**Kick-off: dual-arm wheeled humanoid robot**

Hospital stores and small warehouses want a robot that can work at shelves, carts and benches built for people. They can't rebuild their rooms for fixed automation. We will develop a wheeled humanoid robot with two arms, two hands and a head that looks where it works. We plan 50 a year.

**Work**
- Lift 5 kg with each hand, both at once.
- Grip goods between 500 and 1,700 mm above the floor, 350 mm in front of its own base.
- Stay upright on a level floor in any arm pose with both hands loaded.
- Let customers fit their own grippers: ISO 9409-1-31.5-4-M5 at each wrist.

**Getting about**
- Pass doors 800 mm wide and 2,000 mm high.
- Travel at 1.2 m/s between jobs, and climb 1:12 ramps.
- Weigh at most 160 kg, for elevators and for rolling it away by hand.
- Work 5 hours on a charge.

**Surroundings and safety**
- Dry indoor floors, 10 to 35 °C, with people walking past.
- No voltage above 60 V DC.
- A stop button, or contact between the base and a person's leg, must stop all motion. Nothing heavy may drop when power goes. Staff must be able to free a trapped person.

**Cost**
- Build cost of €60,000 each. Tooling must stay under €150,000 in total, because the shape may change after the first hundred.

**Who makes it**
We assemble and test in house and have a small machine shop. Around us are the usual suppliers: plastics moulders and formers, foundries, printing bureaus, sheet-metal and welding shops, extruders, gear cutters, electronics assemblers, and the catalogue trade for drives, bearings and sensors.

Please come back with a layout, the load sums and a plain list of what falls short.

**Design reasoning**

**What the shelf asks of the arm**

The base reaches 248 mm ahead of the shoulders, so a grip 350 mm beyond it is 598 mm forward. I take an upper arm of 287 mm, a forearm of 310 mm and 165 mm from wrist to palm centre: 762 mm.

With shoulders fixed at 1,100 mm, the goods lie up to 600 mm above or below. This arm then reaches √(762² − 600²) − 248 = 222 mm past the base, which is too little. An 847 mm arm would do it, but the static shoulder torque rises from 73 to about 82 N m. Folding legs could move the shoulders instead, but need several coordinated joints to keep the torso upright.

I choose a torso that slides 510 mm up a fixed column, with shoulders from 895 to 1,405 mm. The reach past the base is then 404 mm at the lowest shelf and 455 mm at the highest. With 10 mm less travel, the lowest shelf would be 5 mm out of reach on the robot's centre line.

**A screw that holds the torso**

Torso, head, arms and payload come to about 52.5 kg, or 515 N. A 20 x 5 ball screw with a 1.27 N m servo gives 1.27 × 2π / 0.005 × 0.9 = 1.4 kN. It needs 2,400 rpm for 200 mm/s.

Ball screws run back under load, so brakes must hold them. The motor stands behind the screw and drives it by a 1:1 toothed belt. Its own brake is useless if that belt breaks, so a second 1 N m brake sits on the screw. It holds 1,257 N; with a 10 mm lead it would hold 628 N, only 1.2 times the load.

Two closed brakes would also hold the torso on a trapped person. The screw's upper end therefore has a 5 mm hexagon socket, reached through the hood and the upper brake. Raising the torso takes 515 × 0.005 / (2π × 0.9) = 0.46 N m for the load, 1 for that brake and about 1.5 for the motor's. That is 3 N m, or 20 N on a 150 mm ratchet, and each turn moves the torso 5 mm. The ratchet has a 120 mm bit, so that it swings above the lidar, and is kept in a pouch on the back panel.

With both loaded arms level and forward, the rails see about 214 N m: 147 from the arms and 67 from the 515 N that hang 130 mm ahead of the screw. Four size 20 blocks, 80 mm apart in height, take 1.3 kN each. The column is a 6063 extrusion with milled rail lands. The screw's upper bearing can float, since aluminium grows more than steel.

**Seven axes from three joint modules**

Seven axes let the elbow move aside while the hand stays put. The level arm sets the sizes:

- Shoulder: payload 5 × 9.81 × 0.762 = 37 N m, plus 36 N m for a 13.6 kg arm centred 0.27 m out. That is 73 N m against a rating of 87.
- Elbow: 23 N m of payload plus about 12.5 of forearm and hand, so 36 against 45.
- Wrist: about 9.2 against 10.

Each module has a hollow strain wave reducer, frameless motor, brake, two encoders and driver board. The large motor gives 87 / (120 × 0.67) = 1.08 N m. Its 66 mm stator leaves 2 mm of housing wall inside the 79 mm bolt circle, so a wider one would thin that wall or crowd the screws. The brakes hold 120, 72 and 20 N m at the joints.

Fourteen joints share three module sizes and one driver board. That makes 700 boards a year, which helps the cost.

**A wrist with no room at its axis**

The last two axes meet in one 68 mm barrel between two prongs, which keeps the hand close to both. The bend module can't fit there, so it lies across the forearm, 110 mm back. At 10 N m the tooth force is 10 / 0.01875 = 533 N. Only 9 mm lies between prong and outer skin, too little for a belt at that load. I use four hardened 42CrMo4 spur gears, 6 mm wide, with 30, 31, 27 and 30 teeth. An encoder on the wrist axis closes the loop behind their play.

**Cast links, formed covers**

The arm links are hollow, with offset bores and curved skins. Both arms use the same links, so each is needed 100 times a year. Milling from solid wastes metal and hours; die-casting tools would eat the tooling budget. Investment casting in A356 suits the number. Machining is kept to seats, bores, bosses, the tool flange and screw holes, with 0.5 mm left on the seats.

The large covers would need injection tools several times over budget. They are vacuum-formed ABS, trimmed on a router, which asks for draft, rounded edges and open shapes. Head shells, palms and fingertips are printed in resin.

The torso has two 10 mm aluminium ribs under a shoulder beam of two 8 mm plates. A 4 mm web with 16 screws ties those plates in shear. I estimate 0.65 mrad of twist under one loaded arm, or 0.5 mm at the hand, still to be tested.

**Hands for handles**

Tendons from the forearm would need room that the wrist drive takes. Six worm servos therefore sit in each hand: one per finger and two for the thumb. The worms hold a grip without power, so they would also hold a trapped hand. A button on the back of each hand opens its fingers while the release key is held. A crossed link bends each fingertip with its knuckle.

**Four casters and two wheels on real floors**

Omnidirectional drive needs at least three motors; two cost less and turn the base on the spot. Six rigid wheels would leave the driven pair hanging over a dip, so each drive sits on a sprung rocker.

The spring gives 1.8 × 56 = 101 N. Through levers of 225 and 120 mm, plus about 50 N of drive weight, each wheel presses with 240 N. At the foot of a 1:12 ramp it drops 10 mm and still presses with about 175 N.

The chassis is welded S235 plate, cheap and heavy where weight helps. The rear casters stand far out, at 297 mm to each side and 320 mm back, for arms that reach behind.

**Power, stopping and cables**

A 48 V, 30 Ah battery stays under 60 V. The stop button and three safety edges open a two-channel relay. Two contactors drop, the brakes close and the computer stays on. One edge runs round the deck; the second lies below the skirt, at the front and sides. These two would miss a foot at the tail, so the third runs round it at the same height as the second. The rear casters swivel out to 339 mm, and this edge lies 349 to 357 mm to each side, on a steel rail welded to the battery door. Two lidars let the controller stop earlier. A key releases the arm or wheel brakes.

Arm leads run from board to board inside the links and hollow joints, where nothing can snag them. A short lead from the force sensor to the hand lies outside. Power and data reach the torso by a hanging loop beside the column.

**Assembly and service**

Modules are built on the bench, though four of each arm's seven get their driver board only once they sit in their link. Chassis and column follow. The torso gets its arms and head before it is screwed to the lift's carriage; each arm is built from the shoulder outward, with its lead threaded at every joint. The tower's covers go on last. Shoulder-roll and elbow boards come out through the support bearing's bore, under a cap. The base's fuses lie under a hatch, and the battery slides out behind a screwed door. The tail's safety edge comes off with that door, and its lead unplugs behind it.

**Check against the brief**

- **5 kg a hand:** to be tested. The arm joints hold it with the load in the palm, but the wrist has only about 0.8 N m to spare, less the losses in its gears. Those losses must be worked out before release; if they use it up, the small reducer must grow with its motor, as both end at 10 N m. A fingertip pinch gives 0.6 / 0.073 = 8 N a finger at the servos' rating, so heavy goods must be cradled or hooked.
- **Shelf reach:** met straight ahead of each shoulder, 404 mm at the worst height. On the robot's centre line it is √(762² − 395² − 255²) − 248 = 352 mm there. That leaves 2 mm with the arm dead straight, so it must be measured on the first arm.
- **Standing in any pose:** to be tested. With loaded arms straight back I estimate 6.3 J to tip it. At 0.3 m/s the loaded robot carries 6.6 J, of which I estimate that a sudden stop turns 3.5 J into tipping, so speed is held to that with arms out. Diagonal poses over the narrow front casters need trying too. They must be worked out first, with the drive springs' push; if one can tip it, the nose must grow broader, so that the front casters can stand wider apart without moving back.
- **Tool flange:** met on the wrist itself, once the hand and the force sensor are off. The sensor's outer face has another bolt circle, so a gripper on this flange works without it.
- **Doors:** met with the arms folded ahead. The base is 716 mm wide over its safety edge, against 800, and the head reaches 1,737 mm, against 2,000.
- **Speed:** met with torso low and arms folded. 1,075° a second at a wheel radius of 80 mm gives 1.5 m/s, against 1.2.
- **Ramp:** to be tested. 146 kg needs 119 N, plus the casters' drag. At the ramp's foot the two wheels grip with 175 N at a friction of 0.5.
- **Mass:** met, estimated at 136 kg against 160.
- **Five hours:** just missed. 1,440 Wh / 290 W = 4.97 h, with no reserve. It needs 40 Ah: 1,920 / 290 = 6.6 h, for a larger bay and about 5 kg more, so 141 kg in all and 123 N on the ramp. Webs, belt guard and tail hem the bay in, so its room must still be found.
- **Temperature:** to be tested. The wrist motors work near their continuous limit. Their heat at 35 °C has to be calculated first, and may also call for a larger motor.
- **Voltage:** met by battery and charger, 58 V at most against 60. Braking motors raise the bus, and at 58 V the resistor takes only 58² / 10 = 336 W. The worst braking power and the chopper's threshold are still to be settled before release.
- **Stopping and holding:** to be tested. The neck has no brake, so the head may nod. I estimate it at 1 kg, and it can only tip on its pivots, so it needs none. At foot height the front edge ends 212 mm behind the shoulders' line and the tail's edge begins at 206 mm, so no side of the base is left out. After a contact at 1.5 m/s, braking at the 1.5 m/s² where the wheels skid takes 1.5² / (2 × 1.5) = 0.75 m. That would push a person along, so the lidars must be shown to stop it sooner, or it must drive slower near people.
- **Freeing a trapped person:** missed when the battery is dead, the rest to be tested. The key frees the arms and wheels, and the ratchet moves the torso up or down against its closed brakes. The key also feeds the hands: 84 W of arm brakes and 36 W of finger servos take 5 A of its 7.5 A fuse. At 120° a second, a finger's 80° take 0.7 s. Whether one helper can reach both the key and a hand's button must be tried. With the battery flat or its fuse blown, the key does nothing, and arms, wheels and fingers stay locked. Its feed needs a small reserve battery: 120 W for a minute takes 2 Wh.
- **Cost, tooling and 50 a year:** not costed. Suppliers' quotes must show before release whether €60,000 a robot and €150,000 of tooling are kept. Shared modules, common links, formed covers and prints serve them.

Three more limits stay open. Wrist roll shrinks from ±90° to about ±15° at full bend; the buyer must be asked which grips need more. The arms have no hard stops, so the controller keeps their ranges. Once the key frees them nothing does, and a joint could tear its lead, so they need stops. In about the lowest 125 mm of travel the controller must also keep the head off the column; what the camera can still see there must be worked out.

The model that follows doesn't have the larger battery yet, nor a broader nose, the arms' stops, the key's reserve battery, or the ratchet and its pouch. We can't release it until the larger battery, the stops, the reserve and the ratchet are in, no pose tips it and the other open points above are settled.

design.py (build123d, millimetres) builds the pieces and their assembly, and ends with product, the parts list, where each made piece names the folder of its shop programs. Part 1 of 5:

FILE: design.py
"""Wheeled humanoid robot: base, tower with lift, torso, pan-tilt head, two seven-axis arms and two five-finger hands."""

import functools
import math
from contextlib import contextmanager
from types import SimpleNamespace as Sizes

from build123d import *


# ---------------------------------------------------------------- pose
SHOULDER_Z = 1200
LIFT_RANGE = (-305, 205)
UPPER_ARM_LEAN, ELBOW_BEND, WRIST_BEND, HAND_ROLL = 51, 75.5, 54.5, 30
FINGER_BEND, THUMB_SWING, THUMB_BEND = 12, 45, 18

# ---------------------------------------------------------------- ranges and speeds, in degrees; the shoulder's from the hanging arm, the others' from the straight limb
TWIST_RANGE, SHOULDER_RANGE, ELBOW_RANGE, WRIST_RANGE = 170, (-22, 202), (-75, 125), 90  # the elbow's offset ends its backward bend
PAN_RANGE, TILT_RANGE, FINGER_RANGE, THUMB_BEND_RANGE = 90, (-30, 45), (0, 80), (0, 60)
SHOULDER_SPEED, ELBOW_SPEED, WRIST_SPEED, NECK_SPEED = 120, 132, 180, 120
PAYLOAD = 5
SIDES = {"Right": -1, "Left": 1}  # the robot's own sides, along x

# ---------------------------------------------------------------- screws and fits
PITCH = {2: 0.4, 2.5: 0.45, 3: 0.5, 4: 0.7, 5: 0.8, 6: 1.0, 8: 1.25, 22: 1.0}
TAP_DRILL = {2: 1.6, 2.5: 2.05, 3: 2.5, 4: 3.3, 5: 4.2, 6: 5.0, 8: 6.8}
CLEARANCE = {2: 2.4, 2.5: 2.9, 3: 3.4, 4: 4.5, 5: 5.5, 6: 6.6, 8: 9.0}
CAP_HEAD = {2: (3.8, 1.5), 2.5: (4.5, 2), 3: (5.5, 2.5), 4: (7, 3), 5: (8.5, 4), 6: (10, 5), 8: (13, 6)}  # across, key
BUTTON_HEAD = {2.5: (4.7, 1.4, 1.5), 3: (5.7, 1.65, 2), 4: (7.6, 2.2, 2.5), 5: (9.5, 2.75, 3), 6: (10.5, 3.3, 4)}  # across, high, key
SUNK_KEY = {3: 2, 4: 2.5, 5: 3}
PAN_HEAD = {2.2: (4.2, 1.8), 2.9: (5.5, 2.4)}
CLINCH = {2.5: (4.2, 6.3, 1.5), 3: (4.2, 6.3, 1.5), 4: (5.4, 7.9, 2)}  # self-clinching parts: shank, across, high
SCREW_KINDS = {"ISO4762": "Cap screw", "ISO7380": "Button screw", "ISO10642": "Countersunk screw", "ISO4026": "Set screw", "TAPPING": "Tapping screw"}
BEARINGS = {6002: (15, 32, 9), 6802: (15, 24, 5), 6804: (20, 32, 7), 6705: (25, 32, 4), 6710: (50, 62, 6), 6713: (65, 80, 7), 6816: (80, 100, 10), "F6805": (25, 37, 7)}
BEARING_FLANGE = (40, 1.5)  # of the F6805
SLIP, LIGHT_PRESS, PRESS, HEAVY_PRESS, LEAD_IN = 0.04, 0.012, 0.02, 0.07, 0.4
STOCK = 0.5  # left on castings where they are machined
EDGE_BREAK = 0.3  # on the open edges of large sheets

# ---------------------------------------------------------------- joint modules; z runs back from the output face
BOARD_D, BOARD_BORE, BOARD_T, BOARD_CIRCLE, STANDOFF_H = 50, 11, 1.6, 39, 6
LEAD_R, LEAD_HOLE, PHASE_WIRE = 19.5, 3, 2.3
PHASE_WAYS, PAIR_WAYS = (252, 270, 288), (239, 301)  # angles of the housing's holes: one for each phase, the brake's pair and the thermistor's pair
PHASE_PADS, PITCH_SOCKET = [(x, -20.4) for x in (-7, 0, 7)], (11, -4.5)
SOCKET_IN, SOCKET_OUT = (24, 150), (13, 30)  # radius and angle of the mouths: the first is under the board and faces out, the second on top and faces in
ENCODER_OUTER, ENCODER_SPLIT, ENCODER_END, OUTPUT_PROUD, OUTPUT_PILOT = 28, 20, 4, 2, 1.5  # the magnet turns 1 inside the socket under the board
TUBE_BUSH_WALL, TUBE_BUSH_L, TUBE_PLAY = 1, 10, 0.08  # a wrapped bush to ISO 3547 in the rotor shaft carries the cable tube near its code disc
BRAKE_RECESS = 0.6  # in the brake's back: the rear bearing's outer ring is free to follow its wave washer


def module_sizes(**given):
    m = Sizes(**given)
    m.disc_end = m.reducer + m.plate_t
    m.seat = m.disc_end + m.plate_t  # the face that bears on the link
    m.stator_at = m.disc_end + 3
    m.brake_at = m.stator_at + m.stator_l + 1
    m.floor_at = m.brake_at + m.brake_l
    m.back = m.floor_at + m.bearing[2] + 1.7
    m.board_at = m.back + STANDOFF_H
    m.front_bearing = m.disc_end + 1.5 - m.bearing[2]
    m.collar = m.bearing[0] + 3
    m.bush_seat = m.tube[0] + 2 * TUBE_BUSH_WALL
    m.bush_at = m.floor_at - TUBE_BUSH_L  # inside the shaft's collar, where its press fit leaves the bearing seat true
    return m


# the reducers are catalogue gear sets, 85, 70 and 50 across, in the slim housings that their makers supply for robot joints; a flanged catalogue housing would not enter the barrels.
# They are of the high-torque series (87, 52 and 10 N m); each joint is rated at what its motor gives through them at full speed, with 67, 62 and 65 per cent efficiency.
# The standoffs of the large and medium modules end inside the barrels, so that the forks slide over them; their housings narrow to a tail, along which the lead passes under the trunnion
MODULES = {
    "Large": module_sizes(gear_size=25, ratio=120, d=88, reducer=28, plate_t=4, output_d=70, output_t=10, pitch_d=63, wave_l=10, circle=79, screw=(4, 30), count=6, first=0,
                          output_circle=54, output_screw=5, dowel=(4, 12), body=70, tail=62, stator_d=66, stator_l=31, air_d=46, brake_d=58, brake_l=9, brake_nm=1.0, bearing=(20, 32, 7), tube=(14, 11),
                          grams=(430, 400, 70, 365, 160, 120), rated=87, peak=120, watts=275),
    "Medium": module_sizes(gear_size=20, ratio=120, d=72, reducer=24, plate_t=4, output_d=57, output_t=8.5, pitch_d=51, wave_l=8.5, circle=65, screw=(3, 25), count=6, first=0,
                           output_circle=43, output_screw=4, dowel=(4, 12), body=58, tail=54, stator_d=54, stator_l=25, air_d=38, brake_d=50, brake_l=9, brake_nm=0.6, bearing=(20, 32, 7), tube=(14, 11),
                           grams=(230, 220, 45, 185, 75, 75), rated=45, peak=60, watts=170),
    "Small": module_sizes(gear_size=14, ratio=100, d=62, reducer=19, plate_t=3, output_d=50, output_t=6.5, pitch_d=36, wave_l=6.5, circle=56.5, screw=(2.5, 16), count=4, first=45,
                          output_circle=38, output_screw=3, dowel=(3, 10), body=51, tail=51, stator_d=45, stator_l=13, air_d=27, brake_d=43, brake_l=8, brake_nm=0.2, bearing=(15, 24, 5), tube=(10, 8),
                          grams=(130, 120, 20, 75, 18, 55), rated=10, peak=19, watts=50),
}
LARGE, MEDIUM, SMALL = MODULES.values()
DOWEL_PROUD = 5  # the dowels' length in the reducers
GEAR_CIRCLE, GEAR_PILOT = 22, 15  # the small reducer's inner bolt circle and pilot
ARM_LEAD, WRIST_LEAD = 4, 3.5  # the leads from board to board

# ---------------------------------------------------------------- arm; each link's z runs along the arm, its y along the bend axis, +x is the inside of the elbow
SHOULDER_X, J1_FACE = 255, 171
UPPER_ARM, UPPER_SEAM, UPPER_OFFSET = 287, 148, 18
FOREARM, FORE_SEAM, FORE_OFFSET = 310, 118, 8
SEAM_GAP, TOOL_FACE, SENSOR_L, HAND_AT = 0.8, 66, 28, 115
J3_FACE, J5_FACE, J6_MOTOR, J6_FACE = UPPER_SEAM + 11, FORE_SEAM + 21.5, 200, 34.5
FLANGES = {"Large": Sizes(d=82, t=12, screw=4, count=6), "Medium": Sizes(d=78, t=12, screw=4, count=6), "Small": Sizes(d=70, t=9, screw=3, count=4)}
SOCKET_D = {"Large": 90, "Medium": 86, "Small": 80}  # outside of the link that sits on each flange
# barrels: outside, half length, support bearing, front edge radius
BARRELS = {"Large": Sizes(d=106, half=45, bearing=(80, 100, 10), edge=7), "Medium": Sizes(d=88, half=40, bearing=(65, 80, 7), edge=6), "Small": Sizes(d=68, half=34, bearing=(50, 62, 6), edge=1.5)}
# rows: z, x from, x to, y from, y to, corner radius
FORKS = {
    "Large": Sizes(rows=[(0, -58, 58, -55, 55, 5), (15, -56.2, 56.2, -55, 55, 5), (30, -50.5, 50.5, -55, 55, 6), (44, -44.5, 44.5, -55, 55, 9), (58, -42, 42, -54.5, 54.5, 15),
                         (76, -42.5, 42.5, -51, 51, 27), (96, -43, 43, -46, 46, 37), (118, -43, 43, -43, 43, 42), (UPPER_SEAM, -43, 43, -43, 43, 42)],
                   crotch=((-62, 89), (0, 55.5), (62, 89)), cap_d=110, crown_d=70, cap_circle=101, axis=0, room_d=78, holds="Medium", face=J3_FACE),
    "Medium": Sizes(rows=[(0, -52, 52, -50, 50, 5), (14, -51, 50.2, -50, 50, 5), (28, -48.5, 44.5, -50, 50, 6), (40, -47.5, 37.5, -50, 50, 9), (53, -47.5, 33, -49.5, 49.5, 15),
                          (70, -48, 32, -46, 46, 27), (88, -48, 32, -42, 42, 36), (104, -48, 32, -40, 40, 39), (FORE_SEAM, -48, 32, -40, 40, 39)],
                    crotch=((-60, 58), (0, 47.5), (56, 73)), cap_d=98, crown_d=72, cap_circle=89, axis=-FORE_OFFSET, room_d=72, holds="Small", face=J5_FACE),
}
CHEEK_T, CAP_H, CABLE_SLOPE = 7, 9, 18
ELBOW_ROWS = [(UPPER_SEAM + SEAM_GAP, -43, 43, -43, 43, 42), (200, -43, 43, -43, 43, 42), (236, -43, 42.5, -42.5, 42.5, 41), (258, -38, 42, -39.5, 39.5, 35), (274, -29, 42, -37, 37, 28), (UPPER_ARM, -21, 42, -35, 35, 24)]
FOREARM_ROWS = [(FORE_SEAM + SEAM_GAP, -40, 40, -40, 40, 39), (142, -40, 40, -40.5, 40.5, 39), (168, -40.5, 40.5, -46.5, 46.5, 30), (190, -41, 41, -49, 49, 23), (224, -39.5, 39.5, -49, 49, 17),
                (254, -32, 32, -49, 49, 11), (284, -25, 25, -49, 49, 7), (FOREARM, -23.5, 23.5, -49, 49, 5)]
PRONG_IN, PRONG_OUT, PRONG_ROOT, COVER_FROM, COVER_WALL = 35, 40, 241, 163, 1.6
COVER_SCREWS = [(x * s, z) for x, z in ((27, 222), (17.5, 292)) for s in (-1, 1)]
GEAR_MODULE, GEAR_W, GEAR_TEETH, BACKLASH = 1.25, 6, (30, 31, 27, 30), 0.025
ROLLER, IDLER_PIN, IDLER_BOSS = (3, 5), 17.3, (13, 4.2)  # 21 rollers fill the race round each pin
GEARS = ("Wrist pinion", "Large idler", "Small idler", "Wrist gear")
GEAR_Z = [J6_MOTOR + GEAR_MODULE * (sum(GEAR_TEETH[:k + 1]) - (GEAR_TEETH[0] + GEAR_TEETH[k]) / 2) for k in range(4)]
WRIST_BEARING, GEAR_BEARING, TRUNNION_CIRCLE, TRUNNION_FACE, GEAR_FACE, GEAR_SPIGOT = BEARINGS[6705], BEARINGS["F6805"], 16, 33.5, 32.6, 8
PITCH_RING, PITCH_HEAD = 36, (14, 8, 2)  # the encoder on the wrist's pitch axis
SEAM_GROOVE, COVER_DISC = 0.5, (36, 0.6)
WRIST_ROWS = [(0, -34, 34, -52, 43, 4), (10, -32.7, 32.7, -52, 43, 4), (22, -28.5, 28.5, -52, 43, 5), (34, -27, 27, -50.5, 43, 9), (47, -30, 30, -44.5, 41.5, 19), (58, -33.5, 33.5, -37, 36.5, 30), (TOOL_FACE, -34, 34, -34, 34, 33)]
WRIST_BRIDGE, WRIST_CHEEK, WRIST_CAP_D, WRIST_CAP_CIRCLE, WRIST_SEATS = 51, 41, 63, 55, (50, 41)
WRIST_RELIEF, RELIEF_FLOOR = 40, WRIST_BRIDGE + 2.5  # the recess under the fork's bridge, which lets it roll over the prongs' covers
TOOL_CIRCLE, TOOL_PILOT, ADAPTER_CIRCLE, ADAPTER_D, WRIST_STUB = 31.5, 20, 56, 46, 34  # ISO 9409-1-31.5-4-M5

# ---------------------------------------------------------------- hand; z runs along the fingers, the right palm faces -y, the thumb is on +x
FINGERS, KNUCKLES = ("index", "middle", "ring", "little"), [(27.75, 77), (9.25, 80), (-9.25, 76), (-27.75, 67)]
FINGER_W, FINGER_SLOT, FINGER_R, PHALANX = 15, 11.6, 7, 36
FINGER_FORKS = [(-15, 12), (27, 55)]
TIP_L = {"Fingertip": 46, "Little fingertip": 33, "Thumb tip": 44}
COUPLER_R, COUPLER_ANGLE, COUPLER_X, COUPLER_T, FINGER_PIN = 5, 50, 3.9, 1.2, 2
SERVO_BODY, TANG, TANG_SCREWS = (7, 8, -40, -12), (2, -3, 4, 25.5), (15.5, 22.5)
PALM_ROWS = [(0, -20, 20, -18, 18, 17), (9, -29, 28, -19.5, 17.5, 15), (22, -37, 36, -20, 16.5, 12), (40, -39.5, 39, -18, 15.5, 10), (58, -39.5, 39.5, -14.5, 14, 7), (71, -39, 39, -11.5, 11.5, 4)]
PALM_SPLIT, PALM_SCREWS = 8, [(-13, 29), (3, 31)]
SERVO_SCREWS, SERVO_SEAT = (-34, -20), -11
FINGER_PAD, PAD_FLOOR = (8, 12, 3), -7.6
PALM_FACET, PALM_PAD_T = ((-18.6, 32), (-13.2, 62)), 1.5  # y and z of the two ends of the flat under the palm's rubber
GRASP = (0, 15, 20)  # from the palm's rubber to the middle of what the hand holds
THUMB_LEAD_X, THUMB_LEAD = 20, (-4.5, -3)
THUMB_AT, THUMB_SPREAD, THUMB_L, THUMB_RANGE = (15, -6, 15), 42, 53, (40, 95)

# ---------------------------------------------------------------- torso; z from the shoulders' height
WALL = {"chest": 2.6, "chest back": 2.9, "belly": 2.7, "window": 2.7, "side": 3.1, "hood": 3, "hood back": 2.7, "skirt": 3.4, "tail": 3.2}  # formed covers
RIM_GAP, GLUE_GAP, PAINT_GAP = 0.1, 0.3, 0.05  # at a trimmed rim, on a formed face, under a cover
CHEST_TOP, CHEST_BOTTOM, CHEST_FRONT, CHEST_BACK, ARM_HOLE = 98, -104, -105, 55, 93
NECKLINE = [(88, 63, 150), (176, 118), (176, 200)]
CHEST_POSTS, POST_D = [(-28, -14), (28, -14)], 14
CHEST_POST_L = CHEST_BACK - WALL["chest back"] - CHEST_FRONT - WALL["chest"]
COLLAR_TOP, COLLAR_PANEL_END, NECK_D, HUB_D = 146, -46, 76, 104
COLLAR_PANEL, COLLAR_SCOOP = [(84, 69, 120), (134, 102, 6), (78, 139, 6)], (-12, 84, 55, 18)  # the sunk front; y, both diameters and depth of the dip before the neck
BELLY_X, BELLY_FRONT, BELLY_BACK, BELLY_BOTTOM, BELLY_CREASE, BELLY_SLOPE, BELLY_DRAFT = 131, -82, 50, -450, -257, 0.26, 2.6
WINDOW = [(110, -90), (110, -305, 10), (66, -320, 10), (38, -320)]
BELLY_SCREWS = [(32, z) for z in (-128, -178, -400)]
VENT = [(-297, 45, -86, 52, -62), (-412, 50, -92, 99, -36), (BELLY_BOTTOM, 56, -62, 108, -26)]  # z, half width and y of the front, the same at the back
VENT_SLOTS = (-316, -326, -336)
BEAM_X, BEAM_FRONT, BEAM_IN, BEAM_T, MOUNT_X = 138, -46, 48, 8, 122
BEAM_WEB_T, BEAM_WEB_RIM, BEAM_WEB_PLAY, BEAM_WEB_X = 4, 7, 0.4, (22, 66, 86, 116)  # the rim is the sheet beyond its screws
RIB_IN, RIB_T, RIB_BACK = 71, 10, 46
CONTROLLER = (-40, 10, -270, -115)
FAN_SLOTS = [(-13.5, 11), (-4.5, 18), (4.5, 18), (13.5, 11)]  # height from the fan's middle, half width
FANS, FAN_SCREWS, HUB_BOARD, HUB_BOARD_AT = [(-25, -135), (25, -135)], [(-16, -16), (16, 16)], (90, 56), -330  # air comes in at the vent, rises along the controller and leaves by the fans

# ---------------------------------------------------------------- neck and head; the head's z from the tilt axis
TILT_Z, HUB_TOP, NECK_SERVO, NECK_OUTPUT, NECK_CIRCLES = 207, 154, (58, 74), (44, 6), (46, 32)
YOKE_IN, YOKE_T, YOKE_TOP, MOUNT_R, MOUNT_ENDS = 50, 14, 38, 34, (-29, 44)
MOUNT_SCREWS = [(x, y) for x in (-14, 14) for y in (-39, 39)]
NECK_COVER, NECK_COVER_SCREW = (2, 15, 6.5), (37, 0)  # its round end, half height and thickness
HEAD_LEVELS = (21, 65, 103, 125)  # floor, band from, band to, top
HEAD_PLAN = [(68, -80, 8), (121, -40, 8), (121, 30, 8), (68, 68, 8)]
CROWN_LEAN, CROWN_LAND = (48, 34), 1  # the crown's slopes end on an upright land, not in a knife edge
HEAD_WALL, HEAD_BOSS, HEAD_POSTS = 2.5, 8, [(x, y) for x in (-73.5, 73.5) for y in (-16, 16)]
CAMERA, CAMERA_Z, CAMERA_SCREWS, CAMERA_PLUG = (124, 26, 29), 84, 95, (20, 80)

# ---------------------------------------------------------------- tower and lift
CHASSIS_TOP, FOOT_T, SPINE_TOP, HEAD_PLATE_T = 246, 15, 1150, 12
SPINE_X, SPINE_FRONT, SPINE_BACK, STRIP_Y = 80, 124, 200, 72
RAIL_W, RAIL_SHOULDER = 20, (4, 3)
SPINE_PORTS = [(x, y) for x in (-71, 71) for y in (133, 191)]
FOOT_SCREWS = [(x, y) for x in (-94, 94) for y in (100, 190, 285)]
RAIL_X, RAIL_ENDS, RAIL_PITCH, BLOCK_Z = 48, (435, 1145), 60, (810, 890)
CARRIAGE_Y, CARRIAGE_Z = (80, 94), (770, 930)
SCREW_Y, SCREW_D, SCREW_LEAD, NUT_Z, MOTOR_Y, PULLEY_D, BELT_Z = 130, 20, 5, (830, 860), 250, 38.2, (222, 237)
SUPPORT_PILOT, SHAFT_D, KEY, END_WASHER = 40, 14, (5, 16), (20, 2)  # FK15; parallel key DIN 6885 A
SCREW_BRAKE, BRAKE_CIRCLE, BRAKE_SHAFT = (46, 24), 39, (10, 16)
RESCUE_KEY, RESCUE_WAY = (5, 8), (8, 14)  # hexagon socket in the screw's upper end, across and deep; the holes above it in the brake and the hood
FLOATING_SEAT = BEARINGS[6002][2] + 1  # its depth lets the screw's upper bearing float as the spine grows with heat
BUFFER_AT, BUFFER_H, MOTOR_SLIDE = (0, 87), 15, (-6, 2)  # the motor slides in to take the belt, and out to tension it
TRUNK_AT, TRUNK_D, NETWORK_D, TRUNK_PITCH, TRUNK_X, TRUNK_CLAMPS = (93, 152), 8, 4, 12, 102, ((162, 850), -400)  # the clamps: y and z on the spine, z on the torso
SIDE_RIM, SIDE_X = 126, 172
SIDE_OUTLINE = [(58, 270, 14), (407, 270, 14), (407, 735, 14), (190, 990, 14), (58, 990, 14)]
SIDE_POSTS = [(160, z) for z in (400, 650, 880)]
LOUVRES = [(270, 338, 255), (346, 388, 255), (396, 455, 300)]  # z from, z to, y of the top's front
HOOD_FRONT, HOOD_SEAM, HOOD_BOTTOM, HOOD_X, HOOD_EAVES, HOOD_TOP, HOOD_RIDGE = 110, 218, 991, 128, 1150, 1238, 50
HOOD_POSTS, HOOD_POST_L = [(x, z) for x in (-114, 114) for z in (1010, 1120)], 12
BACK_Y, BACK_BOTTOM, BACK_PANEL_Y = (260, 322), 830, 400
TOP_LIDAR_Y, FRONT_LIDAR = 186, (-180, 172)

# ---------------------------------------------------------------- base
HULL = [(95, -232, 80), (348, 16, 100), (348, 355, 60), (285, 425, 60)]
SKIRT_Z, SKIRT_END, SKIRT_LEAN, SKIRT_OPENING = (55, 195), 212, 38, 56
DECK, DECK_Z, DECK_T = [(84, -234, 90), (344, 24, 110), (344, 422, 130)], 292, 4
DECK_EDGE = (14, 12, 8)  # the safety edge round the deck: proud, high, and its lip under the plate
DECK_WELL = [(104, -56, 40), (152, 30, 20), (152, 56), (124, 56), (124, 385, 12)]
DECK_POSTS = [(s * x, y) for x, y in ((150, -50), (240, 130), (215, 320)) for s in (-1, 1)]
DECK_HOLES = [(s * x, y) for x, y in ((218, 75), (245, 70), (228, 190), (255, 205), (60, -105), (170, 0)) for s in (-1, 1)]
SKIRT_SCREWS = [(s * x, y) for x, y in ((150, -113), (300, 85), (300, 190)) for s in (-1, 1)]
TAIL_SCREWS = [(s * x, y) for x, y in ((300, 250), (200, 377)) for s in (-1, 1)]
FLOOR_Z, PLATE_T, WEB_X, WEB_T, WING_Z, BAY_X, TAIL_Y = 30, 6, 128, 10, 180, 248, 418
WHEEL_D, WHEEL_X, WHEEL_Y, ROCKER_X, ROCKER_PIVOT, ROCKER_SWING, SPRING_AT, SPRING_SEAT = 160, (225, 275), 95, 214, -25, 6, (186, 200), 116
CASTER_SETBACK = 35  # of each rear castor from its carrier's middle, so that the robot stands with both loaded arms behind it
CASTERS, CASTER_TOP, CASTER_WHEEL, CASTER_TRAIL, CASTER_POSTS = [(66, -160), (297, 320)], 100, 50, 16, [(12, s * CASTER_SETBACK) for s in (-1, 1)]
FLOOR_INSET, BUMPER_RAIL_T, BUMPER_T, NOSE_Y, CASTER_ROOM = 25, 3, 8, (-150, -90), 92
TAIL_RIM = [(349, SKIRT_END + 2), (349, 345, 20), (276, TAIL_Y + 2 + BUMPER_RAIL_T, 20)]  # outside of the rail on the battery door, which clears the rear castors' carriers by 1
TAIL_LEAD = (147, 45)  # x and z at which the tail edge's lead passes the door
HATCH, HATCH_LAP, HATCH_SCREWS = [(80, -46, 10), (108, -8, 10), (108, 46, 10)], [(88, -54, 10), (120, -10, 10), (120, 54, 5)], [(s * 114, y) for s in (-1, 1) for y in (0, 40)]
BATTERY = (110, 70, 396, 140)  # half width, y from, y to, height
# the base's power parts: x, y, size, rating, grams
POWER_PARTS = {
    "Battery socket": ([(-25, 59.9), (25, 59.9)], (36, 20, 48), "blind-mate battery socket, one pole, 58 V 80 A, floating 2 each way", 55),
    "Distribution block": ([(-10, -50)], (130, 36, 40), "distribution block 58 V: blade fuses on a live, a switched and a 24 V feed, diode, return bar, bus terminals", 240),
    "Precharge unit": ([(-102, -50)], (44, 28, 24), "precharge resistor 22 ohm 25 W with its relay and a 3 A fuse at its inlet, 24 V coil", 60),
    "Network switch": ([(90, -50)], (60, 36, 30), "Ethernet switch 24 V 2 W, five ports that pass 24 V on", 90),
    "Main fuse": ([(-94, 10)], (34, 70, 30), "fuse holder with 60 A 58 V fuse", 90),
    "Contactor": ([(-50, 10), (0, 10)], (42, 66, 58), "DC contactor 48 V 100 A, 24 V coil", 380),
    "Safety relay": ([(48, 10)], (36, 76, 90), "two-channel safety relay 24 V, five inputs, contacts 6 A, with monitored reset and precharge timer", 200),
    "Braking resistor": ([(98, 10)], (40, 76, 26), "braking resistor 10 ohm 100 W with chopper", 220),
    "Wheel driver": ([(-192, 275), (192, 275)], (70, 84, 40), "servo driver 48 V 30 A peak, CAN, brake output", 320),
    "Lift driver": ([(192, 365)], (70, 84, 40), "servo driver 48 V 30 A peak, CAN, two brake outputs, limit inputs", 320),
    "Converter": ([(-192, 365)], (70, 84, 36), "DC-DC converter 48 V to 24 V 12 A", 380),
}


# ================================================================ modelling helpers
CUT = Mode.SUBTRACT
_holes = []


def piece(build):
    """Builds a piece once, and keeps with it the list of its holes."""
    @functools.cache
    @functools.wraps(build)
    def once(*size):
        mark = len(_holes)
        part = build(*size)
        part.holes = _holes[mark:]
        del _holes[mark:]
        return part
    return once


def polar(r, degrees):
    return r * math.cos(math.radians(degrees)), r * math.sin(math.radians(degrees))


def circle_of(count, d, first=0):
    return [polar(d / 2, first + k * 360 / count) for k in range(count)]


def both(points):
    """Each point and its mirror image across the first axis' zero."""
    return [(s * u, v) for u, v in points for s in (-1, 1)]


def corners(u, v, du=0, dv=0):
    return [(du + a * u, dv + b * v) for a in (-1, 1) for b in (-1, 1)]


class Side:
    """A face that looks along +X, -Y, ... at a level; points on it are the two other coordinates, in the order x, y, z."""

    def __init__(self, way, level):
        self.k, self.level = "XYZ".index(way[1]), level
        self.out = Vector(*[int(way[0] + "1") * (i == self.k) for i in range(3)])

    def at(self, point):
        return Vector(*point[:self.k], self.level, *point[self.k:])

    def spots(self, points):
        return [(self.at(p), self.out) for p in points]


def spots(way, level, points):
    return Side(way, level).spots(points)


def radial(r, z, count, first=0, x=0):
    return [(Vector(x + u, v, z), Vector(u, v, 0).normalized()) for u, v in circle_of(count, 2 * r, first)]


def block(x0, x1, y0, y1, z0, z1):
    return Solid.make_box(abs(x1 - x0), abs(y1 - y0), abs(z1 - z0), Plane((min(x0, x1), min(y0, y1), min(z0, z1))))


def rod(axis, d, start, end, at=(0, 0)):
    side = Side("+" + axis, min(start, end))
    return Solid.make_cylinder(d / 2, abs(end - start), Plane(side.at(at), z_dir=side.out))


def outline(axis, level, points):
    """A flat face square to an axis; a point's third number rounds that corner."""
    side, edges, marks = Side("+" + axis, level), [], []
    for before, here, after in zip(points[-1:] + points[:-1], points, points[1:] + points[:1]):
        p, r = side.at(here[:2]), here[2] if len(here) > 2 else 0
        a, b = (side.at(before[:2]) - p).normalized(), (side.at(after[:2]) - p).normalized()
        half = math.radians(a.get_angle(b)) / 2
        marks.append((p + a * (r / math.tan(half)), p + (a + b).normalized() * (r / math.sin(half) - r), p + b * (r / math.tan(half))) if r else (p,))
    for here, after in zip(marks, marks[1:] + marks[:1]):
        if len(here) == 3:
            edges.append(Edge.make_three_point_arc(*here))
        if (here[-1] - after[0]).length > 1e-6:
            edges.append(Edge.make_line(here[-1], after[0]))
    return Face(Wire(edges))


def prism(axis, start, end, points):
    return Solid.extrude(outline(axis, start, points), Side("+" + axis, 0).out * (end - start))


def oblong(u0, u1, v0, v1, r=0):
    return [(u0, v0, r), (u1, v0, r), (u1, v1, r), (u0, v1, r)]


def symmetric(half):
    """A whole outline from its right half."""
    return list(half) + [(-p[0], *p[1:]) for p in reversed(half)]


def inset(points, by):
    """A convex outline, counter-clockwise, moved in by one distance, or by one for each side."""
    by = by if isinstance(by, list) else [by] * len(points)
    sides = []
    for p, q, d in zip(points, points[1:] + points[:1], by):
        n = Vector(p[1] - q[1], q[0] - p[0]).normalized()
        sides.append((n.X, n.Y, n.X * p[0] + n.Y * p[1] + d))
    out = []
    for p, (a, b, c), (d, e, f), gone in zip(points, sides[-1:] + sides[:-1], sides, by):
        out.append(((c * e - b * f) / (a * e - b * d), (a * f - c * d) / (a * e - b * d), *(max(r - gone, 1) if r else 0 for r in p[2:])))
    return out


def taper(axis, *sections):
    """Straight walls between outlines: (level, points), ..."""
    return Solid.make_loft([outline(axis, level, points).outer_wire() for level, points in sections], ruled=True)


def chamfered(profile):
    """The corners (radius, z) of a turned profile given as (diameter, z) or (diameter, z, chamfer)."""
    out = []
    for before, here, after in zip(profile[-1:] + profile[:-1], profile, profile[1:] + profile[:1]):
        p = Vector(here[0] / 2, here[1])
        ends = [p + (Vector(q[0] / 2, q[1]) - p).normalized() * here[2] for q in (before, after)] if len(here) > 2 else [p]
        out += [(round(e.X, 4), round(e.Y, 4)) for e in ends]
    return out


def turned(profile, axis="Z", at=(0, 0)):
    """A profile revolved about an axis."""
    solid = Solid.revolve(Face(Wire.make_polygon([(r, 0, z) for r, z in chamfered(profile)])), 360, Axis.Z)
    return solid.moved(Location(Plane(Side("+" + axis, 0).at(at), z_dir=Side("+" + axis, 0).out)) if axis != "Z" else Pos(*at))


def sleeve(bore, d, start, end, edge=0):
    c = (edge,) if edge else ()
    return [(bore, start, *c), (d, start, *c), (d, end, *c), (bore, end, *c)]


def flowing(rows, wall=0, round_end=None, count=16):
    """A smooth body along z through rounded sections; round_end (0 or -1) closes that end by half a turn of its section about y."""
    rates = [[(v - u) / (b[0] - a[0]) for u, v in zip(a, b)] for a, b in zip(rows, rows[1:])]
    level = [1, 0, 0, 0, 0, 0]
    slopes = [level if round_end == 0 else rates[0], *([2 * p * q / (p + q) if p * q > 0 else 0 for p, q in zip(a, b)] for a, b in zip(rates, rates[1:])), level if round_end == -1 else rates[-1]]
    faces = []
    for i in range(count):
        z = rows[0][0] + (rows[-1][0] - rows[0][0]) * i / (count - 1)
        k = max(j for j in range(len(rates)) if rows[j][0] <= z + 1e-9)
        h = rows[k + 1][0] - rows[k][0]
        t = (z - rows[k][0]) / h
        _, x0, x1, y0, y1, r = [(1 + 2 * t) * (1 - t) ** 2 * a + t * (1 - t) ** 2 * h * p + t * t * (3 - 2 * t) * b + t * t * (t - 1) * h * q for a, b, p, q in zip(rows[k], rows[k + 1], slopes[k], slopes[k + 1])]
        r = min(r, (x1 - x0) / 2 - 1, (y1 - y0) / 2 - 1)
        faces.append(outline("Z", z, oblong(x0 + wall, x1 - wall, y0 + wall, y1 - wall, r - wall)))
    body = Solid.make_loft([f.outer_wire() for f in faces])
    if round_end is not None:
        z, _, x1, y0, y1, r = rows[round_end]
        half = outline("Z", z, [(0, y0 + wall), (x1 - wall, y0 + wall, r - wall), (x1 - wall, y1 - wall, r - wall), (0, y1 - wall)])
        body = body.fuse(Solid.revolve(half, 180, Axis((0, 0, z), (0, 1 if round_end == 0 else -1, 0))))
    return body


def drilled(where, d, depth, blind=False, tap=0, thread=0, bore=None, sink=0, ream=False, above=0):
    """Holes from each spot inward. bore: (d, depth) of a counterbore; sink: diameter of a countersink; above: metal that may stand over the spot."""
    mouth = bore[0] if bore else sink + 2 * above if sink else tap or d
    profile = [(0, above), (mouth, above)]
    if bore:
        profile += [(mouth, -bore[1]), (tap or d, -bore[1])]
    elif sink:
        profile += [(tap or d, ((tap or d) - sink) / 2)]
    if tap and blind:
        profile += [(tap, -thread), (d, -thread)]
    profile += [(d, -depth), (0, -depth - 0.3 * d)] if blind else [(tap or d, -depth), (0, -depth)]
    tool = turned(profile)
    add([tool.moved(Location(Plane(at, z_dir=out))) for at, out in where], mode=CUT)
    _holes.extend(Sizes(at=at, out=out, d=d, depth=depth, blind=blind, tap=tap, thread=thread, bore=bore, sink=sink, ream=ream, above=above) for at, out in where)


def tapped(where, m, length, blind=True, above=0, broken=False):
    """broken: the mouth lies open to the hand, and is lightly countersunk."""
    drilled(where, TAP_DRILL[m], length + 2.5 * PITCH[m] * blind, blind=blind, tap=m, thread=length, sink=(m + 2 * EDGE_BREAK) * broken, above=above)


def cleared(where, m, depth, head=0, sunk=False, above=0):
    """Clearance holes; head: depth of a counterbore for a cap screw."""
    drilled(where, CLEARANCE[m], depth, bore=(math.ceil(2 * CAP_HEAD[m][0] + 0.9) / 2, head) if head else None, sink=2.24 * m * sunk, above=above)


def clinched(where, m, depth):
    """Holes in sheet for self-clinching parts."""
    drilled(where, CLINCH[m][0], depth)


def threaded(where, m, length):
    """The tapped holes of a bought unit."""
    add([Solid.make_cylinder(m / 2, length, Plane(at, z_dir=-out)) for at, out in where], mode=CUT)
    _holes.extend(Sizes(at=at, out=out, tap=m, thread=length) for at, out in where)


def hexagon(across, start, end):
    return prism("Z", start, end, circle_of(6, across / math.cos(math.pi / 6)))


@piece
def make_turned(*profile):
    """A plain round piece."""
    with BuildPart() as part:
        add(turned(list(profile)))
    return part.part


# ================================================================ standard parts
@piece
def make_screw(standard, m, length):
    with BuildPart() as screw:
        tip = [(0, -length), (m, -length, 0.12 * m)]
        if standard == "ISO4762":
            (d, key), top = CAP_HEAD[m], m
            add(turned(tip + [(m, 0), (d, 0), (d, top, 0.1 * m), (0, top)]))
        elif standard == "ISO7380":
            d, top, key = BUTTON_HEAD[m]
            add(turned(tip + [(m, 0), (d, 0), (d, 0.15 * top), (0.8 * d, 0.65 * top), (0.5 * d, top), (0, top)]))
        elif standard == "ISO10642":
            key, top = SUNK_KEY[m], 0
            add(turned(tip + [(m, -0.62 * m), (2.24 * m, 0), (0, 0)]))
        elif standard == "ISO4026":
            key, top = m / 2, 0
            add(turned([(0, -length), (m, -length, 0.15 * m), (m, 0, 0.1 * m), (0, 0)]))
        else:
            (d, top), key = PAN_HEAD[m], 0.7 * m
            add(turned([(0, -length), (0.2 * m, -length), (m, 0.8 * m - length), (m, 0), (d, 0), (d, top, 0.4 * top), (0, top)]))
        add(hexagon(key, top - 0.42 * m, top), mode=CUT)
    return screw.part


@piece
def make_clinch_nut(m):
    shank, d, high = CLINCH[m]
    with BuildPart() as nut:
        add(turned([(m, -0.9), (shank, -0.9), (shank, 0), (d, 0), (d, high), (m, high)]))
    return nut.part


def ring_profiles(bore, d, width):
    """Inner and outer ring of a ball bearing; the outer one takes in the balls."""
    split = bore + 0.32 * (d - bore)
    return sleeve(bore, split, 0, width), [(d - 0.32 * (d - bore), 0), (d, 0, 0.3), (d, width, 0.3), (d - 0.32 * (d - bore), width), (d - 0.32 * (d - bore), width - 0.4),
                                           (split + 0.1, width - 0.4), (split + 0.1, 0.4), (d - 0.32 * (d - bore), 0.4)]


# ================================================================ joint modules
def module_screws(m):
    return circle_of(m.count, m.circle, m.first)


def output_screws(m):
    return circle_of(m.count, m.output_circle, m.first)


def output_dowel(m, side=1):
    """One dowel sets the turn, since a pilot centres the link. side: -1 for the link that faces the reducer."""
    u, v = polar(m.output_circle / 2, m.first - 120 / m.count)
    return [(u, side * v)]


def module_screw_seat(m):
    return m.seat + 2 * m.screw[0] - m.screw[1]


def roller_track(m, d):
    """The vee in which the crossed rollers run."""
    z = m.output_t + 2
    return [(d, z - 2), (d - 4, z), (d, z + 2)]


@piece
def make_rigid_ring(size):
    """The reducer's output: flange, inner ring of the crossed-roller bearing and circular spline."""
    m = MODULES[size]
    with BuildPart() as ring:
        add(turned([(m.tube[0] + SLIP, 0), (m.output_d, 0, LEAD_IN), (m.output_d, 2.5), (m.output_d - 4, 2.5), (m.output_d - 4, 4.5), (m.output_d, 4.5), *roller_track(m, m.output_d),
                    (m.output_d, m.reducer - 1.5), (m.pitch_d + 0.1, m.reducer - 1.5), (m.pitch_d + 0.1, m.output_t), (m.tube[0] + SLIP, m.output_t)]))
        threaded(spots("-Z", 0, output_screws(m)), m.output_screw, m.output_t - 0.5)
        add([rod("Z", m.dowel[0] + SLIP, 0, DOWEL_PROUD + 0.5, at) for at in output_dowel(m)], mode=CUT)
        if m is SMALL:
            threaded(spots("-Z", 0, circle_of(6, GEAR_CIRCLE)), 3, m.output_t - 0.5)
            add(rod("Z", GEAR_PILOT, 0, 2), mode=CUT)
    return ring.part


@piece
def make_flexspline(size):
    """The reducer's standing part: hat-shaped flexspline and outer ring of the crossed-roller bearing."""
    m = MODULES[size]
    bore, lip = m.output_d + 0.1, m.output_t + 0.8
    with BuildPart() as hat:
        add(turned([(bore, OUTPUT_PROUD), (m.d - SLIP, OUTPUT_PROUD), (m.d - SLIP, m.reducer, LEAD_IN), (m.pitch_d - 1.4, m.reducer), (m.pitch_d - 1.4, lip), (m.pitch_d, lip),
                    (m.pitch_d, m.reducer - 1), (bore, m.reducer - 1), *reversed(roller_track(m, bore))]))
        drilled(spots("-Z", OUTPUT_PROUD, module_screws(m)), CLEARANCE[m.screw[0]], m.reducer, bore=(CAP_HEAD[m.screw[0]][0] + 0.3, module_screw_seat(m) - OUTPUT_PROUD))
    return hat.part


def wave_profile(m):
    start, end, race = m.output_t + 1, m.output_t + 1 + m.wave_l, m.pitch_d - 1.5
    return [(m.bearing[0] - 1, start), (race, start), (race, end), (0.72 * race, end), (0.72 * race, end - 2), (m.bearing[0] + 5, end - 2), (m.bearing[0] + 5, end), (m.bearing[0] - 1, end)]


def torque_disc_profile(m):
    _, seat, _ = m.bearing
    nose, spigot = m.front_bearing - 1.5, m.disc_end + 1.5
    return [(seat - 3, nose), (seat + 5, nose, LEAD_IN), (seat + 5, m.reducer), (m.d - SLIP, m.reducer, LEAD_IN), (m.d - SLIP, m.disc_end, LEAD_IN), (m.stator_d, m.disc_end), (m.stator_d, spigot, LEAD_IN),
            (seat - LIGHT_PRESS, spigot, LEAD_IN), (seat - LIGHT_PRESS, m.front_bearing), (seat - 3, m.front_bearing)]


@piece
def make_torque_disc(size):
    """Backs the flexspline and carries the front rotor bearing. It has no gauges: the joint's torque is worked out from the motor's current."""
    m = MODULES[size]
    with BuildPart() as disc:
        add(turned(torque_disc_profile(m)))
        cleared(spots("-Z", m.reducer, module_screws(m)), m.screw[0], m.plate_t)
    return disc.part


def motor_housing_profile(m):
    _, seat, width = m.bearing
    step, lip = m.stator_at + m.stator_l, m.floor_at + width + 0.5
    waist = [(m.body, step + 2), (m.tail, step + 6)] * (m.tail < m.body)
    return [(m.stator_d + SLIP, m.disc_end, LEAD_IN), (m.d - SLIP, m.disc_end), (m.d - SLIP, m.seat, LEAD_IN), (m.body, m.seat), *waist, (m.tail, m.floor_at + 2), (BOARD_D - 2, m.back), (seat - 3, m.back),
            (seat - 3, lip), (seat, lip), (seat, m.floor_at, LEAD_IN), (m.brake_d, m.floor_at), (m.brake_d, step), (m.stator_d + SLIP, step)]


BOARD_SCREWS = circle_of(3, BOARD_CIRCLE, 90)


@piece
def make_motor_housing(size):
    m = MODULES[size]
    with BuildPart() as housing:
        add(turned(motor_housing_profile(m)))
        cleared(spots("-Z", m.disc_end, module_screws(m)), m.screw[0], m.plate_t)
        cleared(spots("+Z", m.back, BOARD_SCREWS), 2.5, m.back - m.floor_at)
        drilled(spots("+Z", m.back, [polar(LEAD_R, a) for a in PHASE_WAYS + PAIR_WAYS]), LEAD_HOLE, m.back - m.floor_at)
    return housing.part

def rotor_shaft_profile(m, stock=0):
    """stock: what the lathe leaves on the diameters that are ground."""
    start, wave_end, shoulder, end = m.output_t + 1, m.output_t + 1 + m.wave_l, m.front_bearing + m.bearing[2], m.back + 2
    bore, wave, journal = m.tube[0] + 1, m.bearing[0] - 1 + PRESS + stock, m.bearing[0] + PRESS / 2 + stock
    return [(bore, start), (wave, start, LEAD_IN), (wave, wave_end), (journal, wave_end), (journal, shoulder), (m.collar, shoulder, LEAD_IN), (m.collar, m.floor_at, LEAD_IN), (journal, m.floor_at),
            (journal, end, LEAD_IN), (m.bush_seat, end, LEAD_IN), (m.bush_seat, m.bush_at), (bore, m.bush_at)]


@piece
def make_rotor_shaft(size):
    with BuildPart() as shaft:
        add(turned(rotor_shaft_profile(MODULES[size])))
    return shaft.part


def cable_tube_profile(m):
    """Glued in the rigid ring at its full size, and ground behind that to run in its bush."""
    (d, bore), end = m.tube, m.back + ENCODER_END
    return [(bore, 0), (d, 0), (d, m.output_t), (d - TUBE_PLAY, m.output_t), (d - TUBE_PLAY, end), (bore, end)]


@piece
def make_cable_tube(size):
    with BuildPart() as tube:
        add(turned(cable_tube_profile(MODULES[size])))
    return tube.part


def encoder_profiles(m):
    """The magnet on the rotor shaft, and the optical code disc on the cable tube, which the magnet cannot disturb."""
    bore, split, end = m.bearing[0] + SLIP, ENCODER_SPLIT + SLIP, m.back + ENCODER_END
    hub = [(split, m.back + 2), (bore, m.back + 2)] * (bore < split)
    return [(bore, m.back + 0.5), (ENCODER_OUTER, m.back + 0.5), (ENCODER_OUTER, end), (split, end), *hub], sleeve(m.tube[0], ENCODER_SPLIT - 0.6, m.back + 2.3, end - 0.4)


def stator_profile(m):
    """Laminations between two rings of end turns."""
    a, b, turns = m.stator_at, m.stator_at + m.stator_l, 2.5
    return [(m.air_d + 3, a), (m.stator_d - 3, a), (m.stator_d - 3, a + turns), (m.stator_d, a + turns), (m.stator_d, b), (m.air_d + 3, b), (m.air_d + 3, b - turns), (m.air_d, b - turns), (m.air_d, a + turns), (m.air_d + 3, a + turns)]


def brake_disc_profile(m):
    return [(m.collar + SLIP, m.brake_at), (m.collar + 4, m.brake_at), (m.collar + 4, m.brake_at + 1.5), (BOARD_CIRCLE - 4, m.brake_at + 1.5), (BOARD_CIRCLE - 4, m.brake_at + 3), (m.collar + SLIP, m.brake_at + 3)]


@piece
def make_brake(size):
    m = MODULES[size]
    recess, sunk = m.bearing[1] + 1, m.floor_at - BRAKE_RECESS
    with BuildPart() as brake:
        add(turned([(m.collar + 5, m.brake_at), (m.brake_d - 0.1, m.brake_at), (m.brake_d - 0.1, m.floor_at, LEAD_IN), (recess, m.floor_at), (recess, sunk), (m.collar + 5, sunk), (m.collar + 5, m.brake_at + 3.1),
                    (BOARD_CIRCLE - 3.5, m.brake_at + 3.1), (BOARD_CIRCLE - 3.5, m.brake_at + 1.4), (m.collar + 5, m.brake_at + 1.4)]))
        add(block(-12, 12, 0, -m.brake_d, m.brake_at, m.floor_at).cut(rod("Z", 2 * LEAD_R - LEAD_HOLE, m.brake_at, m.floor_at)), mode=CUT)  # for the leads
        threaded(spots("+Z", m.floor_at, BOARD_SCREWS), 2.5, 4.5)
    return brake.part


@piece
def make_standoff(stud):
    with BuildPart() as standoff:
        add(hexagon(4.5, 0, STANDOFF_H))
        add(rod("Z", 2.5, -stud, 0))
        threaded(spots("+Z", STANDOFF_H, [(0, 0)]), 2.5, 5)
    return standoff.part


@piece
def make_driver_board():
    with BuildPart() as board:
        with BuildSketch():
            Circle(BOARD_D / 2)
            Circle(BOARD_BORE / 2, mode=CUT)
            with Locations(*BOARD_SCREWS):
                Circle(1.35, mode=CUT)
            with Locations(*PHASE_PADS):
                Circle(0.8, mode=CUT)
        extrude(amount=BOARD_T)
    return board.part


def flange_profile(size):
    """On a twist joint's output, whose rim centres it; z runs outward from the output face."""
    f, m = FLANGES[size], MODULES[size]
    return [(m.tube[1], 0), (m.output_d + SLIP, 0), (m.output_d + SLIP, -OUTPUT_PILOT, LEAD_IN), (f.d - SLIP, -OUTPUT_PILOT, LEAD_IN), (f.d - SLIP, f.t, LEAD_IN), (m.tube[1] + 6, f.t), (m.tube[1], f.t - 5)]


def flange_screws(size, r, z, x=0):
    f, m = FLANGES[size], MODULES[size]
    return radial(r, z + f.t / 2 + 0.5, f.count, m.first + 180 / f.count, x)


@piece
def make_output_flange(size):
    f, m = FLANGES[size], MODULES[size]
    with BuildPart() as flange:
        add(turned(flange_profile(size)))
        cleared(spots("+Z", f.t, output_screws(m)), m.output_screw, f.t, head=f.t - 5)
        drilled(spots("+Z", f.t, output_dowel(m, -1)), m.dowel[0], f.t, ream=True)
        tapped(flange_screws(size, f.d / 2, 0), f.screw, 2.25 * f.screw)
    return flange.part


# ================================================================ arm links: investment castings, machined where they fit
# the foundry solution-treats and ages them to T6 before they are machined
def barrel_body(size, at=(0, 0)):
    b = BARRELS[size]
    side = outline("Z", 0, [(0, -b.half), (b.d / 2, -b.half, b.edge), (b.d / 2, b.half, 1.5), (0, b.half)])
    return Solid.revolve(side, 360, Axis.Y).moved(Pos(at[0], 0, at[1]))


def seat_room(m, face, ring, relief, start, end, stock):
    """Bores along y for a module whose output face lies at y = -face: pilot, the ring that it is screwed to, and the relief behind."""
    seat = m.seat - face
    return [(0, start), (m.d - 2 * stock, start), (m.d - 2 * stock, seat - stock), (m.body + 0.8, seat - stock), (m.body + 0.8, seat + ring), (relief, seat + ring), (relief, end), (0, end)]


def barrel_room(size, at, stock=0):
    b, m = BARRELS[size], MODULES[size]
    _, d, width = b.bearing
    profile = seat_room(m, b.half + 1, 23 if m is SMALL else 2.5 * m.screw[0], d - 2.5, -b.half - 1, b.half - width + stock, stock)
    return turned(profile[:-1] + [(d - PRESS - 2 * stock, b.half - width + stock), (d - PRESS - 2 * stock, b.half + 1), (0, b.half + 1)], "Y", at)


def tap_barrel(size, at, face=None):
    m = MODULES[size]
    where = spots("-Y", m.seat - (face or BARRELS[size].half + 1), [(at[0] + u, at[1] + v) for u, v in module_screws(m)])
    tapped(where, m.screw[0], 2.5 * m.screw[0], blind=m is SMALL)


def socket_room(size, mouth, face, depth, stock=0):
    """Along z: the socket that slides over an output flange, and the hollow behind its shoulder."""
    f = FLANGES[size]
    return [(0, mouth - 1), (f.d - 2 * stock, mouth - 1), (f.d - 2 * stock, face + f.t - stock), (f.d - 4, face + f.t - stock), (f.d - 4, depth), (0, depth)]


SHOULDER_FACE = J1_FACE - SHOULDER_X
SHOULDER_MOUTH = SHOULDER_FACE - 1


def shoulder_core():
    """The socket, the hollow behind it and the cable way."""
    hollow = rod("Z", 64, -64, -40).cut(rod("Y", BARRELS["Large"].d - 4, -50, 50))
    return [turned(socket_room("Large", SHOULDER_MOUTH, SHOULDER_FACE, -63, STOCK)), hollow, prism("Z", -64, -40, oblong(-9, 9, 6, 26, 6))]


@functools.cache
def shoulder_casting():
    with BuildPart() as casting:
        add(barrel_body("Large"))
        neck = outline("Y", 0, [(0, SHOULDER_MOUTH), (SOCKET_D["Large"] / 2, SHOULDER_MOUTH), (SOCKET_D["Large"] / 2, -60, 3), (37, -56, 4), (37, -10), (0, -10)])
        add(Solid.revolve(neck, 360, Axis.Z))
        add(barrel_room("Large", (0, 0), STOCK), mode=CUT)
        add(shoulder_core(), mode=CUT)
    return casting.part


@piece
def make_shoulder():
    with BuildPart() as link:
        add(shoulder_casting())
        add(barrel_room("Large", (0, 0)), mode=CUT)
        add(turned(socket_room("Large", SHOULDER_MOUTH, SHOULDER_FACE, -66)), mode=CUT)
        tap_barrel("Large", (0, 0))
        cleared(flange_screws("Large", SOCKET_D["Large"] / 2, SHOULDER_FACE), 4, 4.6, sunk=True)
    return link.part


def fork_levels(size):
    """Half the gap between the cheeks, and the level of the caps' seats."""
    gap = BARRELS[size].half + 1
    return gap, gap + CHEEK_T


def crotch_body(size, wall=0):
    """What is left of a fork above its gap."""
    left, middle, right = (Vector(x, 0, z) for x, z in FORKS[size].crotch)
    arc = Edge.make_three_point_arc(left, middle, right)
    return rod("Y", 2 * (arc.radius - wall), -80, 80, (arc.arc_center.X, arc.arc_center.Z))


@functools.cache
def fork_gap(size):
    (gap, _), (left, _, right) = fork_levels(size), FORKS[size].crotch
    room = prism("Y", STOCK - gap, gap, [(left[0] - 2, -90), (right[0] + 2, -90), (right[0] + 2, right[1] + 8), (left[0] - 2, left[1] + 8)]).cut(crotch_body(size))
    for y, r in ((STOCK - gap, 9), (gap, 2.5)):
        room = room.fillet(r, [e for e in room.edges().filter_by(GeomType.CIRCLE) if abs(e.center().Y - y) < 0.01])
    return room


def fork_cable_hole(size):
    gap, _ = fork_levels(size)
    return Vector(0, -gap - 2.8, FORKS[size].cap_d / 2 - 5), Vector(0, -math.sin(math.radians(CABLE_SLOPE)), -math.cos(math.radians(CABLE_SLOPE)))


def fork_seats(size, stock=0):
    f, (gap, seat) = FORKS[size], fork_levels(size)
    m = MODULES[f.holds]
    return [rod("Y", f.cap_d + 0.4 - 2 * stock, s * (seat + stock), s * 70) for s in (-1, 1)] + [rod("Y", BARRELS[size].bearing[0] + 1 - 2 * stock, gap - 1, 70), rod("Z", m.d - 2 * stock, f.face - m.seat + stock, 200, (f.axis, 0))]


@functools.cache
def fork_casting(size):
    f, (gap, seat) = FORKS[size], fork_levels(size)
    m, top = MODULES[f.holds], f.rows[-1][0] + 1
    ribs = [prism("Z", 0, top, oblong(m.body / 2 + 0.4, 60, -3.6, 3.6, 2)).moved(Pos(f.axis, 0) * Rot(Z=m.first + k * 360 / m.count)) for k in range(m.count)]
    mouth, _ = fork_cable_hole(size)
    lean = math.tan(math.radians(CABLE_SLOPE))
    with BuildPart() as casting:
        add(flowing(f.rows, round_end=0))
        add(fork_gap(size), mode=CUT)
        add(rod("Z", f.room_d, 30, top, (f.axis, 0)).cut(*ribs) & crotch_body(size, 4), mode=CUT)
        add(fork_seats(size, STOCK), mode=CUT)
        add(rod("Y", 20, -70, 1 - gap), mode=CUT)
        add(prism("X", -4.5, 4.5, [(-70, mouth.Z - 24), (1 - gap, mouth.Z - 24), (1 - gap, mouth.Z - 3.8 * lean), (-seat - 1, mouth.Z + 5.2 * lean), (-70, mouth.Z + 5.2 * lean)]), mode=CUT)  # cable way
    return casting.part


def cap_screws(size):
    return circle_of(4, FORKS[size].cap_circle, 45)


@piece
def make_fork(size):
    f, (gap, seat), own = FORKS[size], fork_levels(size), MODULES[size]
    m = MODULES[f.holds]
    with BuildPart() as link:
        add(fork_casting(size))
        add(fork_seats(size), mode=CUT)
        add(rod("Y", own.output_d + SLIP, -gap, 0), mode=CUT)  # the reducer's seat, in line with the trunnion's bore
        cleared(spots("-Y", -seat, output_screws(own)), own.output_screw, CHEEK_T)
        drilled(spots("-Y", -seat, output_dowel(own, -1)), own.dowel[0], CHEEK_T, ream=True)
        tapped(spots("-Y", -seat, cap_screws(size)), 2.5, CHEEK_T + STOCK, blind=False)
        tapped(spots("+Y", seat, cap_screws(size)), 2.5, CHEEK_T, blind=False)
        tapped(spots("+Z", f.face - m.seat, [(f.axis + u, v) for u, v in module_screws(m)]), m.screw[0], 2.5 * m.screw[0])
        drilled([fork_cable_hole(size)], ARM_LEAD + 1, 42, blind=True)
    return link.part


def cap_profile(d, crown, room):
    """A domed cap; z rises from its seat."""
    dome = [(crown + (d - crown) * math.cos(a), 2 + (CAP_H - 2.6) * math.sin(a) ** 1.25) for a in (k * math.pi / 12 for k in range(7))]
    return [(room, 0), (d, 0), *[(round(u, 1), round(v, 1)) for u, v in dome], (crown - 2, CAP_H), (0, CAP_H), (0, CAP_H - 1.8), (min(crown, room - 8) - 4, CAP_H - 1.8), (room, 2.5)]


def cap_shape(size):
    if size == "Small":
        return cap_profile(WRIST_CAP_D, 44, 47), circle_of(3, WRIST_CAP_CIRCLE, 270)
    return cap_profile(FORKS[size].cap_d, FORKS[size].crown_d, FORKS[size].cap_circle - 11), cap_screws(size)


CAP_SCREW_SEAT = 3


@piece
def make_cap(size):
    profile, screws = cap_shape(size)
    with BuildPart() as cap:
        add(turned(profile))
        cleared(spots("+Z", CAP_H, screws), 2.5, CAP_H, head=CAP_H - CAP_SCREW_SEAT)
    return cap.part


def trunnion_profile(size):
    """Pressed through a fork's idle cheek into the support bearing; z runs inward from the cap's seat."""
    d, _, width = BARRELS[size].bearing
    return [(d - 4, -1.5), (d + 5, -1.5), (d + 5, 0), (d + 1 + HEAVY_PRESS, 0), (d + 1 + HEAVY_PRESS, CHEEK_T), (d + PRESS, CHEEK_T + 1), (d + PRESS, CHEEK_T + 1 + width, LEAD_IN), (d - 4, CHEEK_T + 1 + width)]


@piece
def make_trunnion(size):
    with BuildPart() as trunnion:
        add(turned(trunnion_profile(size)))
    return trunnion.part


ELBOW_AT = (UPPER_OFFSET, UPPER_ARM)


def elbow_core():
    """The socket, the hollow behind it and the cable way."""
    hollow = turned([(0, J3_FACE + 15), (74, J3_FACE + 15), (74, 232), (68, 252), (54, 268), (0, 268)]).cut(rod("Y", BARRELS["Medium"].d - 6, -50, 50, ELBOW_AT))
    return [turned(socket_room("Medium", ELBOW_ROWS[0][0], J3_FACE, J3_FACE + 16, STOCK)), hollow, prism("Z", 220, UPPER_ARM - 25, oblong(6, 22, 4, 22, 6))]


@functools.cache
def elbow_casting():
    b = BARRELS["Medium"]
    cheeks = [rod("Y", 2 * FORKS["Medium"].rows[0][2] + 5, s * (b.half - 0.5), s * 60, ELBOW_AT) for s in (-1, 1)]
    with BuildPart() as casting:
        add(flowing(ELBOW_ROWS))
        add(cheeks, mode=CUT)
        add(barrel_body("Medium", ELBOW_AT))
        add(barrel_room("Medium", ELBOW_AT, STOCK), mode=CUT)
        add(elbow_core(), mode=CUT)
    return casting.part


@piece
def make_elbow():
    with BuildPart() as link:
        add(elbow_casting())
        add(barrel_room("Medium", ELBOW_AT), mode=CUT)
        add(turned(socket_room("Medium", ELBOW_ROWS[0][0], J3_FACE, J3_FACE + 14)), mode=CUT)
        tap_barrel("Medium", ELBOW_AT)
        cleared(flange_screws("Medium", SOCKET_D["Medium"] / 2, J3_FACE), 4, 4.6, sunk=True, above=1)
    return link.part


@functools.cache
def forearm_skin(wall=0):
    return flowing(FOREARM_ROWS, wall, round_end=-1)


def prong_gap():
    return prism("X", -60, 60, [(-PRONG_IN, 360), (-PRONG_IN, PRONG_ROOT, 6), (PRONG_IN, PRONG_ROOT, 6), (PRONG_IN, 360)])


def forearm_seats(stock=0):
    """The standing outer rings of the wrist's bearings are pushed into H7 seats by hand."""
    _, d, width = WRIST_BEARING
    lip, seat = PRONG_OUT - width + stock, d - 2 * stock
    flange, shoulder, front = BEARING_FLANGE[0] + 0.2 - 2 * stock, BEARING_FLANGE[1] - PRONG_OUT - stock, GEAR_BEARING[1] - 2 * stock
    return [turned(seat_room(SMALL, J6_FACE, 12, SMALL.d - 2, -50, 50, stock), "Y", (0, J6_MOTOR)), turned(socket_room("Small", FOREARM_ROWS[0][0], J5_FACE, J5_FACE + 13, stock)),
            turned([(0, -50), (flange, -50), (flange, shoulder), (front, shoulder), (front, 0), (d - 2.5, 0), (d - 2.5, lip), (seat, lip), (seat, 50), (0, 50)], "Y", (0, FOREARM))]
